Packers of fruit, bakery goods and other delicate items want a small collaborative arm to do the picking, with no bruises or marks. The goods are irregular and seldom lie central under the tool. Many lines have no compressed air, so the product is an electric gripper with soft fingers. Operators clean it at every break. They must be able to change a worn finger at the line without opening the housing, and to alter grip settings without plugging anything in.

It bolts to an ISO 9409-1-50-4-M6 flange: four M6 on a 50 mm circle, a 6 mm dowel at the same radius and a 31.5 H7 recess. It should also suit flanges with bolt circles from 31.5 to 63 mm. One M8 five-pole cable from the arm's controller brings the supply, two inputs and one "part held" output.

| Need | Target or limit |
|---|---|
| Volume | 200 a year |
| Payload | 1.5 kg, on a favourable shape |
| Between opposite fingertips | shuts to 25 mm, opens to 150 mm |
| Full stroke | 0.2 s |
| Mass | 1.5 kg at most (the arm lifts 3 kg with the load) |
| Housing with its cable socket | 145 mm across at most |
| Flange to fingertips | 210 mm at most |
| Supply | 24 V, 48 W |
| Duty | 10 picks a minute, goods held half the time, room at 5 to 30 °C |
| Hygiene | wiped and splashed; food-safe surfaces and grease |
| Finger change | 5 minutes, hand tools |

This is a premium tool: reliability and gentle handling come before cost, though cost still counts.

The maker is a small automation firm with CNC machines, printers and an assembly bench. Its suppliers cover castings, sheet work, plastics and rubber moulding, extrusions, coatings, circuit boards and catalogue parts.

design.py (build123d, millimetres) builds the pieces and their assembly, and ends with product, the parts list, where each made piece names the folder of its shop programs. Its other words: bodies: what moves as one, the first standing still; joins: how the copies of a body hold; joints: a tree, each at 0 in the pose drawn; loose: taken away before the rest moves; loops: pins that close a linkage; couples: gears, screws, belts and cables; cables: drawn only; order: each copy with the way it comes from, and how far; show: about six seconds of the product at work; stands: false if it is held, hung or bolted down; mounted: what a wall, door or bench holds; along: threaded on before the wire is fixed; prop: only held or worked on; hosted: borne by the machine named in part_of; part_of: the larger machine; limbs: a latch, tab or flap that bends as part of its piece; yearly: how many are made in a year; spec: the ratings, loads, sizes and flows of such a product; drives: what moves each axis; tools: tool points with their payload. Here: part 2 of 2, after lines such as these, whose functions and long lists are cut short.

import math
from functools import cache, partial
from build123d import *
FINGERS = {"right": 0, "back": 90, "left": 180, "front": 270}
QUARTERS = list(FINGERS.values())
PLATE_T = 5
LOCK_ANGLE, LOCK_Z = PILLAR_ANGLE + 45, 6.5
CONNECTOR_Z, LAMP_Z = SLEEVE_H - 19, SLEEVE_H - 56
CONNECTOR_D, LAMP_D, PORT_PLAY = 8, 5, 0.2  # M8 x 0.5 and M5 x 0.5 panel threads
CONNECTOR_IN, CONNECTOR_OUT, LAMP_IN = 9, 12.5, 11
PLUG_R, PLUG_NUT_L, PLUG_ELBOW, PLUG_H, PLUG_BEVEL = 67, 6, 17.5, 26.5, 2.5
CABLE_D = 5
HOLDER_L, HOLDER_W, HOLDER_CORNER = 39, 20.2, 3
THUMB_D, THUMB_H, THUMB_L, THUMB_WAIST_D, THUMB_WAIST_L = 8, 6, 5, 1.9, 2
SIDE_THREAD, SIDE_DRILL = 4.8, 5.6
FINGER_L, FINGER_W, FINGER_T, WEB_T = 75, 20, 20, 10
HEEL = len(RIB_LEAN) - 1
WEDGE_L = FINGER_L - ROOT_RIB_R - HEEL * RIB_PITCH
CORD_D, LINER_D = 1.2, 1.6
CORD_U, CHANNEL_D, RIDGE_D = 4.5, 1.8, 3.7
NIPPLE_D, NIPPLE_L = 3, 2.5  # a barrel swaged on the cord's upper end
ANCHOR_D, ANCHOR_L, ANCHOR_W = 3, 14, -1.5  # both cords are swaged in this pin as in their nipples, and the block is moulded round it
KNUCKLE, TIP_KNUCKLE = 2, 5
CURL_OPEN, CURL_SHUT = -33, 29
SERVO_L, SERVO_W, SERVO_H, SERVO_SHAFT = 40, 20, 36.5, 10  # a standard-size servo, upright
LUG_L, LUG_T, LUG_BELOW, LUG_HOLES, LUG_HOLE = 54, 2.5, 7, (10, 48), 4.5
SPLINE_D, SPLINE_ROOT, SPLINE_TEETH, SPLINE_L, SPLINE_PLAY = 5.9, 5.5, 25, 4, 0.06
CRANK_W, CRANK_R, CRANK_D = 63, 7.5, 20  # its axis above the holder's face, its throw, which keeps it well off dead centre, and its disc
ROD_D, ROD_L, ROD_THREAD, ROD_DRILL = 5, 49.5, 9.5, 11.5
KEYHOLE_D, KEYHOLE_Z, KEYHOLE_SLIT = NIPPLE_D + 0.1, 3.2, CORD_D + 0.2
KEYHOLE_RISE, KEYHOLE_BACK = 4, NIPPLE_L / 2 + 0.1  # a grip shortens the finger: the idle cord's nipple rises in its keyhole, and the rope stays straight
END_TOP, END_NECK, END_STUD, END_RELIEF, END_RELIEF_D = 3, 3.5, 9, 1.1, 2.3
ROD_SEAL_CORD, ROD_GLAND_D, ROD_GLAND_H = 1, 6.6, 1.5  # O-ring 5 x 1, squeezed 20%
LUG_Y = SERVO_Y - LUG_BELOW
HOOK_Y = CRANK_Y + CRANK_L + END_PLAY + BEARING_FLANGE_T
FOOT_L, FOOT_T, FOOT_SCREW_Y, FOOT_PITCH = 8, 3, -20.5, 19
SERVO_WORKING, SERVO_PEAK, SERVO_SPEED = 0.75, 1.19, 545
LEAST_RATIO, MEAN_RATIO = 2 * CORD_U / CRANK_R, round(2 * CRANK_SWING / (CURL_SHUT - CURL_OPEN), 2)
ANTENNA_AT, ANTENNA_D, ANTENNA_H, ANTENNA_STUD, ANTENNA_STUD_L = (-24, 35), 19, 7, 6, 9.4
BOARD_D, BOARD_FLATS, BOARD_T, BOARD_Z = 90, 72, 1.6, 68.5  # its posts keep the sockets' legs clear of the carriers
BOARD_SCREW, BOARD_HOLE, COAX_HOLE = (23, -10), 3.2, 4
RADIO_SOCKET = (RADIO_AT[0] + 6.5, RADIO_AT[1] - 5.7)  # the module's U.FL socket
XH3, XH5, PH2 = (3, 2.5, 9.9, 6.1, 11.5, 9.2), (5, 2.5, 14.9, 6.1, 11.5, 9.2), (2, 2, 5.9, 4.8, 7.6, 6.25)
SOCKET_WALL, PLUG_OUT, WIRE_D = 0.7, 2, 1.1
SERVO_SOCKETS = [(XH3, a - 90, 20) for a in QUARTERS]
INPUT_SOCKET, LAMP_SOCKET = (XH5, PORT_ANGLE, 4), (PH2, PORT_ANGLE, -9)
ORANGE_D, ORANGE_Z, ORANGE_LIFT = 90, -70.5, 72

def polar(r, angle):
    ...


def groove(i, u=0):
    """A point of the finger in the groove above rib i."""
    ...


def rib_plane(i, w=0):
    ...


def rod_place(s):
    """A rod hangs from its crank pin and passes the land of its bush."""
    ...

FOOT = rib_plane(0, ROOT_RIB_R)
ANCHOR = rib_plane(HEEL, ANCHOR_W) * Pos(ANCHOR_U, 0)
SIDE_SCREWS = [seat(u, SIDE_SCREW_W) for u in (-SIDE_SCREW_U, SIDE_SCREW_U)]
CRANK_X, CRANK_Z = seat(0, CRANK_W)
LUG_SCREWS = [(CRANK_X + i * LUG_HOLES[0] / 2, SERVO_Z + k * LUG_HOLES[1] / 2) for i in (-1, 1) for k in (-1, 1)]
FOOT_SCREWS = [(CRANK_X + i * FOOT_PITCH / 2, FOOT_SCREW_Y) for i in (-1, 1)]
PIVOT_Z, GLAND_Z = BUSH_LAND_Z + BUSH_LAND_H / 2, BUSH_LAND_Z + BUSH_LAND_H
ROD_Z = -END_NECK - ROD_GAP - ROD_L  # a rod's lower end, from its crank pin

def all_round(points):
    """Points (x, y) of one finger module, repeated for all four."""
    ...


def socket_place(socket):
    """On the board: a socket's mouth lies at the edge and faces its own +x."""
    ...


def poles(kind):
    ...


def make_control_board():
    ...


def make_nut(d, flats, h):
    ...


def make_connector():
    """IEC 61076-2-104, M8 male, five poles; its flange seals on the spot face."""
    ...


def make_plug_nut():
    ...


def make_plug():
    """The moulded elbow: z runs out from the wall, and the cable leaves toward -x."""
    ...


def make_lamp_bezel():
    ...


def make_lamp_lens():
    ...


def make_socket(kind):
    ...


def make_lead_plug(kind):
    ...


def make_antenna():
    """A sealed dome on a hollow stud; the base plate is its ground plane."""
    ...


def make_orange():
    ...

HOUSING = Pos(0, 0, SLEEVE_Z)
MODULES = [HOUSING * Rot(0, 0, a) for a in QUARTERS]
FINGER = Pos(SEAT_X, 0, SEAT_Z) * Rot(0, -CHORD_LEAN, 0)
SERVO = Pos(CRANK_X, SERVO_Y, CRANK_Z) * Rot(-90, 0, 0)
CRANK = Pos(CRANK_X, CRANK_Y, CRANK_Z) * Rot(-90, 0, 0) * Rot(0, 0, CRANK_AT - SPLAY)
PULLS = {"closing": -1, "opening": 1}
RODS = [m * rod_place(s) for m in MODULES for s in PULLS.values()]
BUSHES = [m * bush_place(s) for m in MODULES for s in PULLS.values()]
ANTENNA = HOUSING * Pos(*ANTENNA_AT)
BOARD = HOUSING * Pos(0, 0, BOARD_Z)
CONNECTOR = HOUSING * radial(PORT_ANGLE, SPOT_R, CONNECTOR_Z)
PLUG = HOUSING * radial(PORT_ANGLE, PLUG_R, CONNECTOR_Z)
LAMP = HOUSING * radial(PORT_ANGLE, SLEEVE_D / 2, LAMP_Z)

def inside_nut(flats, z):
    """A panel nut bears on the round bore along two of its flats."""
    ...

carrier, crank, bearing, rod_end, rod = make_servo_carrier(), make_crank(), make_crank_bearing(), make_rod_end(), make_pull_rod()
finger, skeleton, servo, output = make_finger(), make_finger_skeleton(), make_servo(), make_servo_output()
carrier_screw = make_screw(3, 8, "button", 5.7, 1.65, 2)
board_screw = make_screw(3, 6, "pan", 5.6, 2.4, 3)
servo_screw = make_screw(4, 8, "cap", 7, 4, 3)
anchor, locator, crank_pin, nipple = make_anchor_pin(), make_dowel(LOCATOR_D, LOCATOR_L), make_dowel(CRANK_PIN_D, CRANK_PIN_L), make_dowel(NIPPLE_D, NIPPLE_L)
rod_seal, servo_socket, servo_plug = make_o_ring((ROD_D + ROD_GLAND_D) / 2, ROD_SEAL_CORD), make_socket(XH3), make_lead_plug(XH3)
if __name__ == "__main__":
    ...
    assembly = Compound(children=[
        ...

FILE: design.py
        *[place * Pos(0, 0, GLAND_Z + ROD_GLAND_H / 2) * rod_seal for place in BUSHES],  # Rod seal
        ANTENNA * make_antenna(),  # Antenna-1
        ANTENNA * Pos(0, 0, PLATE_T) * make_nut(ANTENNA_STUD, 10, 3.2),  # Antenna nut-1
        *[m * carrier for m in MODULES],  # Servo carrier
        *[m * Pos(x, y, PLATE_T + FOOT_T) * carrier_screw for m in MODULES for x, y in FOOT_SCREWS],  # Carrier screw
        *[m * Pos(CRANK_X, HOOK_Y, CRANK_Z) * Rot(-90, 0, 0) * bearing for m in MODULES],  # Crank bearing
        *[m * SERVO * servo for m in MODULES],  # Servo
        *[m * CRANK * output for m in MODULES],  # Servo output
        *[m * Pos(x, LUG_Y - LUG_T, z) * Rot(90, 0, 0) * servo_screw for m in MODULES for x, z in LUG_SCREWS],  # Servo screw
        *[m * CRANK * crank for m in MODULES],  # Crank
        *[m * CRANK * Pos(s * CRANK_R, 0) * crank_pin for m in MODULES for s in PULLS.values()],  # Crank pin
        *[place * rod_end for place in RODS],  # Rod end
        *[place * Pos(0, 0, ROD_Z) * rod for place in RODS],  # Pull rod
        BOARD * make_control_board(),  # Control board-1
        *[BOARD * Pos(x, y, BOARD_T) * board_screw for x, y in all_round([BOARD_SCREW])],  # Board screw
        *[BOARD * socket_place(s) * servo_socket for s in SERVO_SOCKETS],  # Servo socket
        *[BOARD * socket_place(s) * servo_plug for s in SERVO_SOCKETS],  # Servo plug
        BOARD * socket_place(INPUT_SOCKET) * make_socket(XH5),  # Input socket-1
        BOARD * socket_place(INPUT_SOCKET) * make_lead_plug(XH5),  # Input plug-1
        BOARD * socket_place(LAMP_SOCKET) * make_socket(PH2),  # Lamp socket-1
        BOARD * socket_place(LAMP_SOCKET) * make_lead_plug(PH2),  # Lamp plug-1
        CONNECTOR * make_connector(),  # Panel connector-1
        inside_nut(13, CONNECTOR_Z) * make_nut(CONNECTOR_D, 13, 4),  # Connector nut-1
        LAMP * make_lamp_bezel(),  # Lamp bezel-1
        LAMP * make_lamp_lens(),  # Lamp LED-1
        inside_nut(8, LAMP_Z) * make_nut(LAMP_D, 8, 2.5),  # Lamp nut-1
        PLUG * make_plug(),  # Cable plug-1
        PLUG * make_plug_nut(),  # Plug nut-1
        HOUSING * Pos(0, 0, ORANGE_Z) * make_orange(),  # Orange-1
    ])


def at(place, x=0, y=0, z=0):
    return [round(v, 3) for v in (place * Pos(x, y, z)).position]


def way(place, x=0, y=0, z=0):
    return [round(v, 4) for v in ((place * Pos(x, y, z)).position - place.position).normalized()]


def node(body, place, point, heading):
    return [body, at(place, *point), way(place, *heading)]


def copies(name, n, each=1):
    """The copies of a piece in module n (from 1)."""
    return [f"{name}-{(n - 1) * each + k + 1}" for k in range(each)]


def every(name, count):
    return copies(name, 1, count)


def put(names, heading, travel):
    return {"put": names, "from": heading, "travel": travel}


def cord(side, module, pull, lined):
    """A cord runs from its nipple down the finger and through the anchor pin; its liner starts so far under the rod that the nipple can rise."""
    s, finger = PULLS[pull], module * FINGER
    through = [node(f"{side} {pull} rod", module * rod_place(s), (0, 0, ROD_Z - KEYHOLE_RISE - 1 if lined else ROD_Z + KEYHOLE_Z - NIPPLE_D / 2), (0, 0, -1))]
    for i in range(HEEL + 1):
        through.append(node("frame" if i < KNUCKLE else f"{side} finger" if i < TIP_KNUCKLE else f"{side} anchor", finger * rib_plane(i), (s * CORD_U, 0, ANCHOR_W + ANCHOR_D / 2 if i == HEEL else 0), (0, 0, -1)))
    end = node(f"{side} anchor", finger * rib_plane(HEEL), (s * CORD_U, 0, ANCHOR_W - ANCHOR_D / 2), (0, 0, -1))
    return {"d": LINER_D, "finish": "white plastic", "through": through} if lined else {"d": CORD_D, "finish": "stainless steel", "through": [*through, end]}


def wire(colour, *through, d=WIRE_D):
    return {"d": d, "finish": f"{colour} plastic", "through": list(through)}


def into(socket, y):
    """A wire's end in its plug."""
    return node("frame", BOARD * socket_place(socket), (PLUG_OUT, y, socket[0][3] / 2), (-1, 0, 0))


def before(socket, y, out=7.5, below=5):
    """A wire on its way up to a plug."""
    return node("frame", BOARD * socket_place(socket), (PLUG_OUT + out, y, socket[0][3] / 2 - below), (0, 0, 1))


def service_loop(k):
    """Wire k of the five hangs in a loop, so that its plug can be lifted out of the sleeve."""
    x = -41 + 1.2 * (k - 2)
    return [node("frame", HOUSING, (x, 3, 57), NADIR), node("frame", HOUSING, (x - 2.5, -2.5, 40), (-1, -2, 0)), node("frame", HOUSING, (x - 5, -8, 56), ZENITH)]


def limbs(side, n):
    """Silicone and skeleton bend as one: the tip curls on at the second knuckle, and the root stays in its holder."""
    parts = []
    for piece, word in (("Finger", ""), ("Finger skeleton", " skeleton")):
        for name, i, end, span in (("tip", TIP_KNUCKLE, -FINGER_L - 1, [CURL_OPEN, CURL_SHUT]), ("root", KNUCKLE, FINGER_T, [-CURL_SHUT, -CURL_OPEN])):
            x, z = groove(i)
            parts.append({"name": f"{side}{word} {name}", "of": f"{piece}-{n}", "at": at(MODULES[n - 1] * FINGER, x, 0, z), "axis": way(MODULES[n - 1], 0, 1, 0), "range": span,
                          "box": [[-FINGER_L, -FINGER_W, min(z, end)], [FINGER_L, FINGER_W, max(z, end)]]})
    return parts


def curl(angle):
    return {f"{side} finger": angle for side in FINGERS}


def thread(male, d, pitch, start, end):
    return {"male": male, "d": d, "pitch": pitch, "from": list(start), "to": list(end)}


def made(folder, material, finish, **more):
    return {"folder": folder, "material": material, "finish": finish, **more}


SIDES = [(side, n + 1, MODULES[n]) for n, side in enumerate(FINGERS)]
ROD_SIDES = [(side, f"{side} {pull} rod", 2 * n - (s < 0)) for side, n, _ in SIDES for pull, s in PULLS.items()]
ALUMINIUM, ORANGE_ANODISED = "aluminium 6061-T6", "#e08a12 anodised aluminium"
SERVO_UNIT = "digital servo 40 x 20 x 38, aluminium case, coreless motor, steel gears 275:1, two ball bearings, magnetic encoder, 7.4 V 2.1 A, 2 N m, 0.11 s/60 deg"
LAMP_UNIT, CORDSET = "panel LED lamp M5 with O-ring, red, 2 V 10 mA, IP67", "cordset M8 5-pole female, right-angle plug, 30 V 3 A, PUR"
ZENITH, NADIR, PORT = [0, 0, 1], [0, 0, -1], way(CONNECTOR, 0, 0, 1)
LEAD_OUT = (0, -SERVO_SHAFT - 1, 4 - SERVO_H)

product = {
    "name": "Four-finger electric soft gripper",
    "yearly": 200,
    "part_of": "collaborative robot arm",
    "stands": False,
    "mounted": ["Adapter ring-1", *every("Flange screw", 4)],
    "pieces": {
        "Base plate": made("base_plate", ALUMINIUM, ORANGE_ANODISED),
        "Sleeve": made("sleeve", ALUMINIUM, "brushed aluminium"),
        "Top plate": made("top_plate", ALUMINIUM, ORANGE_ANODISED),
        "Adapter ring": made("adapter_ring", ALUMINIUM, ORANGE_ANODISED),
        "Centring ring": made("centring_ring", ALUMINIUM, "aluminium"),
        "Pillar": made("pillar", ALUMINIUM, "aluminium"),
        # The thumbscrew's thread in the holder is lined with a stainless wire insert, left undrawn
        "Finger holder": made("finger_holder", ALUMINIUM, ORANGE_ANODISED,
                              threads=[thread(False, 2.5, 0.45, (x, -HOLDER_W / 2, z), (x, SIDE_THREAD - HOLDER_W / 2, z)) for x, z in SIDE_SCREWS[1:]]),
        "Side plate": made("side_plate", "aluminium 5052-H32", "#161616 anodised aluminium"),
        "Cover plate": made("cover_plate", "aluminium 5052-H32", "#161616 anodised aluminium"),
        "Thumbscrew": made("thumbscrew", "stainless steel 303", "stainless steel", threads=[thread(True, 2.5, 0.45, (0, 0, -THUMB_WAIST_L), (0, 0, -THUMB_L))]),
        "Finger": made("finger", "silicone", "#f4f1ec rubber"),
        "Finger skeleton": made("finger_skeleton", "TPU", "#f4f1ec rubber"),
        "Anchor pin": made("anchor_pin", "stainless steel 304", "stainless steel"),
        "Rod bush": made("rod_bush", "acetal (POM)", "white plastic"),
        "Servo carrier": made("servo_carrier", ALUMINIUM, "aluminium"),
        "Crank": made("crank", ALUMINIUM, "grey anodised aluminium"),
        "Rod end": made("rod_end", "phosphor bronze", "bronze", threads=[thread(True, 3, 0.5, (0, 0, -END_NECK - END_RELIEF), (0, 0, -END_NECK - END_STUD))]),
        "Pull rod": made("pull_rod", "stainless steel 303", "stainless steel", threads=[thread(False, 3, 0.5, (0, 0, ROD_L), (0, 0, ROD_L - ROD_THREAD))]),
        "Control board": made("control_board", "FR4", "green plastic"),
        "Servo": {"bought": SERVO_UNIT, "finish": "black anodised aluminium", "material": "aluminium", "grams": 66},
        "Servo output": {"bought": SERVO_UNIT, "finish": "steel", "material": "steel", "grams": 2, "threads": [thread(False, 3, 0.5, (0, 0, SPLINE_L), (0, 0, SPLINE_L - 7.5))]},
        "O-ring": {"bought": "ORING 113x1.5", "material": "silicone"},
        "Pillar seal": {"bought": "ORING 4x1.5", "material": "silicone"},
        # The sliding rings are food-grade NBR; they, the rods and the crank pins are fitted with NSF H1 grease
        "Rod seal": {"bought": "ORING 5x1", "material": "rubber NBR"},
        "Crank bearing": {"bought": "flanged polymer plain bearing 5 x 6 x 3.5", "material": "PA6", "finish": "dark grey plastic"},
        "Cord nipple": {"bought": "barrel nipple 3 x 2.5 for 1.2 mm rope, swaged on its cord, holds 800 N", "material": "stainless steel 304", "finish": "stainless steel"},
        "Plate screw": {"bought": "ISO10642 M4x12", "finish": "stainless steel"},
        "Radial screw": {"bought": "ISO10642 M3x10", "material": "stainless steel 304", "finish": "blackened steel"},
        "Flange screw": {"bought": "ISO4762 M6x14", "finish": "stainless steel", "hosted": True},
        "Flange washer": {"bought": "ISO7089 M6", "finish": "stainless steel"},
        "Dowel": {"bought": "ISO2338 6x10", "finish": "stainless steel"},
        "Crank pin": {"bought": "ISO2338 2.5x12", "finish": "stainless steel"},
        "Locating pin": {"bought": "ISO2338 3x8", "finish": "stainless steel"},
        # Holder, carrier and key screws have a sealing nylon patch, as their holes pass through the base plate; plate and servo screws take threadlocker.
        # So does the side screw at each cover plate's inner end, which is drawn tight but turned half a turn back, for the plate to slip out
        "Key screw": {"bought": "ISO4762 M3x5", "finish": "stainless steel"},
        "Holder screw": {"bought": "ISO4762 M3x12", "finish": "stainless steel"},
        "Side screw": {"bought": "ISO7380 M2.5x5", "material": "stainless steel 304", "finish": "blackened steel"},
        "Carrier screw": {"bought": "ISO7380 M3x8", "finish": "stainless steel"},
        "Servo screw": {"bought": "ISO4762 M4x8", "finish": "stainless steel"},
        "Board screw": {"bought": "ISO7045 M3x6", "finish": "stainless steel"},
        "Antenna": {"bought": "2.4 GHz screw-mount dome antenna 19 x 7 with O-ring and U.FL lead, IP67", "finish": "black plastic", "grams": 5,
                    "threads": [thread(True, ANTENNA_STUD, 1, (0, 0, 0), (0, 0, ANTENNA_STUD_L))]},
        "Antenna nut": {"bought": "ISO4035 M6", "finish": "nickel"},
        "Servo socket": {"bought": "JST S3B-XH-A socket, 3 A", "finish": "white plastic"},
        "Servo plug": {"bought": "JST XHP-3 plug, 3 A", "finish": "white plastic"},
        "Input socket": {"bought": "JST S5B-XH-A socket, 3 A", "finish": "white plastic"},
        "Input plug": {"bought": "JST XHP-5 plug, 3 A", "finish": "white plastic"},
        "Lamp socket": {"bought": "JST S2B-PH-K socket, 2 A", "finish": "white plastic"},
        "Lamp plug": {"bought": "JST PHR-2 plug, 2 A", "finish": "white plastic"},
        "Panel connector": {"bought": "panel connector M8 5-pole male, front mounting with O-ring, 30 V 3 A, IP67", "finish": "nickel", "material": "brass", "grams": 6,
                            "threads": [thread(True, 8, 0.5, (0, 0, 0), (0, 0, -CONNECTOR_IN)), thread(True, 8, 1, (0, 0, 3), (0, 0, CONNECTOR_OUT))]},
        # Both panel nuts come with their parts; the O-rings under the connector, the lamp and the antenna are left undrawn
        "Connector nut": {"bought": "ISO4035 M8x0.5", "finish": "nickel"},
        "Lamp bezel": {"bought": LAMP_UNIT, "finish": "chrome", "material": "brass", "grams": 2, "threads": [thread(True, 5, 0.5, (0, 0, 0), (0, 0, -LAMP_IN))]},
        "Lamp LED": {"bought": LAMP_UNIT, "finish": "#ff1f5a plastic"},
        "Lamp nut": {"bought": "ISO4035 M5x0.5", "finish": "nickel"},
        "Cable plug": {"bought": CORDSET, "finish": "#f59a14 plastic"},
        "Plug nut": {"bought": CORDSET, "finish": "nickel", "material": "brass", "threads": [thread(False, 8, 1, (0, 0, 0), (0, 0, PLUG_NUT_L - 2))]},
        "Orange": {"bought": "orange (fruit)", "finish": "#f8990a plastic", "prop": True, "grams": 330},
    },
    "bodies": {
        "frame": ["Base plate-1"],
        **{f"{side} finger": [f"Finger-{n}", f"Finger skeleton-{n}"] for side, n, _ in SIDES},
        **{f"{side} crank": [f"Servo output-{n}", f"Crank-{n}", *copies("Crank pin", n, 2)] for side, n, _ in SIDES},
        **{name: [f"Rod end-{k}", f"Pull rod-{k}", f"Cord nipple-{k}"] for _, name, k in ROD_SIDES},
        **{f"{side} anchor": [f"Anchor pin-{n}"] for side, n, _ in SIDES},
        "fruit": ["Orange-1"],
    },
    "joins": [
        *[[f"Finger-{n}", f"Finger skeleton-{n}", "overmould"] for _, n, _ in SIDES],
        *[[copy, "Base plate-1", "press"] for copy in (*every("Rod bush", 8), *every("Locating pin", 16))],
        *[[bush, "Base plate-1", "snap"] for bush in every("Rod bush", 8)],
        *[[*pair, "press"] for pair in zip(every("Crank bearing", 4), every("Servo carrier", 4))],
        *[[pin, f"Crank-{n}", "press"] for _, n, _ in SIDES for pin in copies("Crank pin", n, 2)],
        ["Lamp LED-1", "Lamp bezel-1", "press"],  # sold as one potted unit
        ["Centring ring-1", "Adapter ring-1", "rests"], ["Dowel-1", "Adapter ring-1", "press"],
        *[[socket, "Control board-1", "solder"] for socket in (*every("Servo socket", 4), "Input socket-1", "Lamp socket-1")],
        *[[socket.replace("socket", "plug"), socket, "snap"] for socket in (*every("Servo socket", 4), "Input socket-1", "Lamp socket-1")],
    ],
    "joints": [
        *[{"name": f"{side} finger", "type": "hinge", "on": "frame", "moves": f"{side} finger", "at": at(m * FINGER, groove(KNUCKLE)[0], 0, groove(KNUCKLE)[1]),
           "axis": way(m, 0, 1, 0), "range": [CURL_OPEN, CURL_SHUT]} for side, n, m in SIDES],
        *[{"name": f"{side} curl", "type": "hinge", "on": f"{side} finger", "moves": f"{side} anchor", "at": at(m * FINGER, groove(TIP_KNUCKLE)[0], 0, groove(TIP_KNUCKLE)[1]),
           "axis": way(m, 0, 1, 0), "range": [CURL_OPEN, CURL_SHUT]} for side, n, m in SIDES],
        *[{"name": f"{side} crank", "type": "hinge", "on": "frame", "moves": f"{side} crank", "at": at(m * CRANK), "axis": way(m, 0, 1, 0)} for side, _, m in SIDES],
        *[{"name": name, "type": "hinge", "on": f"{side} crank", "moves": name, "at": at(RODS[k - 1]), "axis": way(RODS[k - 1], 0, 1, 0)} for side, name, k in ROD_SIDES],
        {"name": "fruit", "type": "slide", "on": "frame", "moves": "fruit", "at": at(HOUSING, 0, 0, ORANGE_Z), "axis": NADIR, "range": [0, ORANGE_LIFT], "loose": True},
    ],
    "limbs": [limb for side, n, _ in SIDES for limb in limbs(side, n)],
    # One pair of cords bends all grooves alike in free air; on an object they share the same travel as its shape asks.
    # The cords move with the sine of the crank's angle, which the closing rod's hinge undoes; this is its mean ratio
    "couples": [
        *[{"follows": f"{side} closing rod", "drive": f"{side} finger", "ratio": -MEAN_RATIO, "cable": True} for side in FINGERS],
        *[{"follows": f"{side} curl", "drive": f"{side} finger", "ratio": 1, "cable": True} for side in FINGERS],
    ],
    "loops": [
        # Each rod slides and rocks in its bush
        *[{"between": [name, "frame"], "type": "slot", "at": at(BUSHES[k - 1], 0, 0, PIVOT_Z), "axis": way(RODS[k - 1], 0, 1, 0), "along": way(RODS[k - 1], 0, 0, 1)} for _, name, k in ROD_SIDES],
        *[{"between": pair, "at": at(m * FINGER * place), "axis": way(m, 0, 1, 0)} for side, _, m in SIDES for pair, place in (
            ([f"{side} skeleton root", "frame"], FOOT), ([f"{side} root", f"{side} skeleton root"], FOOT),
            ([f"{side} tip", f"{side} anchor"], ANCHOR), ([f"{side} skeleton tip", f"{side} tip"], rib_plane(HEEL)))],
    ],
    # A servo that holds turns 2.2 to 5.8 W into heat. Its carrier leads it to the base plate at about 3 K/W, and the can and the arm's flange shed it.
    "drives": [{"joint": f"{side} finger", "by": [f"Servo-{n}", f"Servo output-{n}"], "rated": round(SERVO_WORKING * LEAST_RATIO, 2),
                "peak": round(SERVO_PEAK * LEAST_RATIO, 2), "speed": round(SERVO_SPEED / MEAN_RATIO)} for side, n, _ in SIDES],
    "tools": [{"on": "Anchor pin-1", "at": at(MODULES[0] * FINGER * rib_plane(HEEL), -FINGER_T / 2, 0, -WEDGE_L / 2), "payload_kg": 1.5}],

    # Supply: 15 to 25 V from the arm's controller, by the 3 A M8 cordset, panel connector and five-wire lead; fused at 3 A.
    # All four servos at their limit take 4 x 1.25 A x 7.4 V = 37 W, and 42 W at the inlet with losses and logic: 2.8 A at 15 V, 1.8 A at 24 V.
    # 7.4 V, 5 A, rail A: the first step-down converter, for the right and front servos.
    # 7.4 V, 5 A, rail B: the second converter, for the back and left servos and the lamp.
    # 3.3 V, 0.6 A: the third converter, for the wireless controller, the current amplifiers, the comparators and the temperature sensor.
    # Servos: each has its H-bridge and magnetic encoder inside; its three-wire lead (ground, 7.4 V, pulse) ends in a keyed 3 A plug, behind a shunt.
    # Whatever the controller does, a comparator switches rails A and B off while a servo's current, averaged over 10 ms, is above 1.25 A.
    # When the sensor beside a carrier's post reads 60 C, the controller keeps its grip until the part is set down, and takes no other until it has cooled;
    # at 80 C the sensor itself switches both rails off.
    # Two 24 V inputs choose the position, and one output says that a part is held; they share the five-wire lead.
    # Lamp: 10 mA from a transistor, by a two-wire lead. Antenna: a coaxial lead up between the carriers to the controller.
    # There is no brake, fan or stop button. Where a dropped part is the greater hazard the arm's controller keeps this supply on through its stops;
    # otherwise its stop circuit cuts it, and with it all four drives.
    "cables": [
        *[cord(side, m, pull, lined) for side, _, m in SIDES for pull in PULLS for lined in (False, True)],
        *[wire(colour, node("frame", m * SERVO, (y * WIRE_D / XH3[1] * 1.1, *LEAD_OUT[1:]), (0, -1, 0)), before(socket, y), into(socket, y))
          for m, socket in zip(MODULES, SERVO_SOCKETS) for colour, y in zip(("brown", "red", "orange"), poles(XH3))],
        *[wire(colour, node("frame", CONNECTOR, (*polar(1.7, a), -CONNECTOR_IN), (0, 0, -1)), *service_loop(k), before(INPUT_SOCKET, y, 6), into(INPUT_SOCKET, y))
          for k, (colour, a, y) in enumerate(zip(("brown", "blue", "white", "black", "grey"), (-72, -144, 0, 144, 72), poles(XH5)))],
        *[wire(colour, node("frame", LAMP, (0, y, -LAMP_IN), (0, 0, -1)), node("frame", HOUSING, (-42 + y, 6, 16), (0, 1, 0)),
               node("frame", HOUSING, (-42 + y, 14, 30), ZENITH), before(LAMP_SOCKET, y, 5.5), into(LAMP_SOCKET, y))
          for colour, y in zip(("red", "black"), poles(PH2))],
        wire("grey", node("frame", ANTENNA, (0, 0, ANTENNA_STUD_L), ZENITH), node("frame", ANTENNA, (6, 0, 14.5), (1, 0, 0)), node("frame", HOUSING, (-7, 27, 16), (0, -1, 0)),
             node("frame", HOUSING, (-6.5, 12, 19), (1, -4, 2)), node("frame", HOUSING, (0, 0, 40), ZENITH), node("frame", BOARD, (0, 0, BOARD_T + 3), ZENITH),
             node("frame", BOARD, (*RADIO_SOCKET, BOARD_T + 3), NADIR)),
        {"d": CABLE_D, "finish": "black rubber", "through": [
            node("frame", PLUG, (-PLUG_H, 0, PLUG_ELBOW), (-1, 0, 0)), node("frame", HOUSING, (-85, 0, 120), ZENITH), node("frame", HOUSING, (-88, 0, 164), ZENITH),
            node("frame", HOUSING, (-72, 0, 203), (2, 0, 2.3)), node("frame", HOUSING, (-33, 0, 221), (1, 0, 0))]},
    ],
    # The cranks stand as drawn while the rods are screwed in to a depth gauge, keyholes toward the open side, and the fingers slide in; the cords are then just taut.
    # Skeleton and silicone are moulded round the pin and the cords, not pushed over them
    "order": [
        {"put": ["Base plate-1"]},
        put([*every("Locating pin", 16), "Key screw-1"], ZENITH, 15),
        *[s for _, name, k in ROD_SIDES for s in (
            {"group": f"{name} bush", "steps": [{"put": [f"Rod bush-{k}"]}, put([f"Rod seal-{k}"], way(BUSHES[k - 1], 0, 0, 1), 10)]},
            put([f"@{name} bush"], way(BUSHES[k - 1], 0, 0, 1), 15))],
        put(["Antenna-1"], NADIR, 15),
        put(["Antenna nut-1"], ZENITH, 15),
        put(["O-ring-1"], ZENITH, 15),
        *[s for side, n, m in SIDES for s in (
            {"group": f"{side} carrier", "steps": [{"put": [f"Servo carrier-{n}"]}, put([f"Crank bearing-{n}"], way(m, 0, -1, 0), 35)]},
            put([f"@{side} carrier"], ZENITH, 70))],
        put(every("Carrier screw", 8), ZENITH, 70),
        *[s for side, n, m in SIDES for s in (
            {"group": f"{side} fork", "steps": [{"put": [f"Crank-{n}"]}, put(copies("Rod end", n, 2), way(m * CRANK, 0, 1, 0), 20), put(copies("Crank pin", n, 2), way(m, 0, -1, 0), 20)]},
            {"group": f"{side} drive", "steps": [{"put": [f"Servo-{n}", f"Servo output-{n}"]}, put([f"@{side} fork"], way(m, 0, 1, 0), 10)]},
            put([f"@{side} drive"], way(m, 0, -1, 0), 70),
            put(copies("Servo screw", n, 4), way(m, 0, -1, 0), 50))],
        put(every("Finger holder", 4), NADIR, 20),
        put(every("Holder screw", 8), NADIR, 30),
        *[put([f"Pull rod-{k}"], way(RODS[k - 1], 0, 0, -1), 70) for _, _, k in ROD_SIDES],
        *[s for side, n, m in SIDES for s in (
            {"group": f"{side} finger", "steps": [{"put": [f"Finger skeleton-{n}"]}, put([f"Anchor pin-{n}"], way(m * FINGER * ANCHOR, -1, 0, 0), 15), put([f"Finger-{n}"], way(m, 0, 1, 0), 30)]},
            {"put": [f"@{side} finger"], "path": [[(FINGER_W + 1) * v for v in way(m, 0, -1, 0)], [0, 0, -30]]},
            {"put": copies("Cord nipple", n, 2), "path": [[(FINGER_W + 1) * v for v in way(m, 0, -1, 0)], [0, 0, -30]]})],
        *[{"put": [plate], "path": [[3 * v for v in way(m, 0, s, 0)], [0, 0, -20]]} for _, n, m in SIDES for plate, s in ((f"Cover plate-{n}", -1), (f"Side plate-{n}", 1))],
        *[put(copies("Side screw", n, 2), way(m, 0, 1, 0), 50) for _, n, m in SIDES],
        *[put([f"Side screw-{n + 8}", f"Thumbscrew-{n}"], way(m, 0, -1, 0), 50) for _, n, m in SIDES],
        {"group": "board", "steps": [{"put": ["Control board-1"]}, put([*every("Servo socket", 4), "Input socket-1", "Lamp socket-1"], ZENITH, 10)]},
        put(["@board"], ZENITH, 15),
        put(every("Board screw", 4), ZENITH, 20),
        *[put([f"Servo plug-{n}"], way(m, 0, -1, 0), 10) for _, n, m in SIDES],
        put(every("Pillar seal", 4), ZENITH, 80),
        put(every("Pillar", 4), ZENITH, 80),
        put(copies("Pillar seal", 2, 4), ZENITH, 10),
        put(every("Plate screw", 4), NADIR, 100),
        {"group": "can", "steps": [{"put": ["Sleeve-1"]}, put(["Panel connector-1"], PORT, 15), put(["Lamp bezel-1", "Lamp LED-1"], PORT, 15),
                                   put(["Connector nut-1", "Lamp nut-1"], [-v for v in PORT], 15)]},
        put(["@can"], ZENITH, 90),
        {"put": ["Input plug-1", "Lamp plug-1"], "path": [[6.5 * v for v in PORT], [0, 0, 25]]},
        {"group": "lid", "steps": [{"put": ["Top plate-1"]}, put(["O-ring-2"], NADIR, 10)]},
        put(["@lid"], ZENITH, 15),
        put(copies("Plate screw", 2, 4), ZENITH, 25),
        {"group": "adapter", "steps": [{"put": ["Adapter ring-1"]}, put(["Centring ring-1", "Dowel-1"], ZENITH, 15),
                                       put(every("Flange washer", 4), NADIR, 15), put(every("Flange screw", 4), NADIR, 25)]},
        put(["@adapter"], ZENITH, 20),
        *[put([screw], [*polar(1, LOCK_ANGLE + a), 0], 30) for screw, a in zip(every("Radial screw", 4), QUARTERS)],
        put(["Cable plug-1", "Plug nut-1"], PORT, 15),
        put(["Orange-1"], NADIR, ORANGE_LIFT),
    ],
    "show": [
        {"light": True, "seconds": 0.4},
        {"move": curl(-12), "seconds": 0.7},
        {"move": {"fruit": ORANGE_LIFT, **curl(CURL_OPEN)}, "seconds": 1},
        {"move": curl(CURL_SHUT), "seconds": 1.2},
        {"move": curl(-18), "seconds": 1},
        {"move": {"fruit": 0}, "seconds": 1},
        {"move": curl(0), "seconds": 0.8},
    ],
    "spec": {"grams": 1450, "volts": 24, "watts": 48, "mates": [["Adapter ring-1", "PCD 50"]]},
}
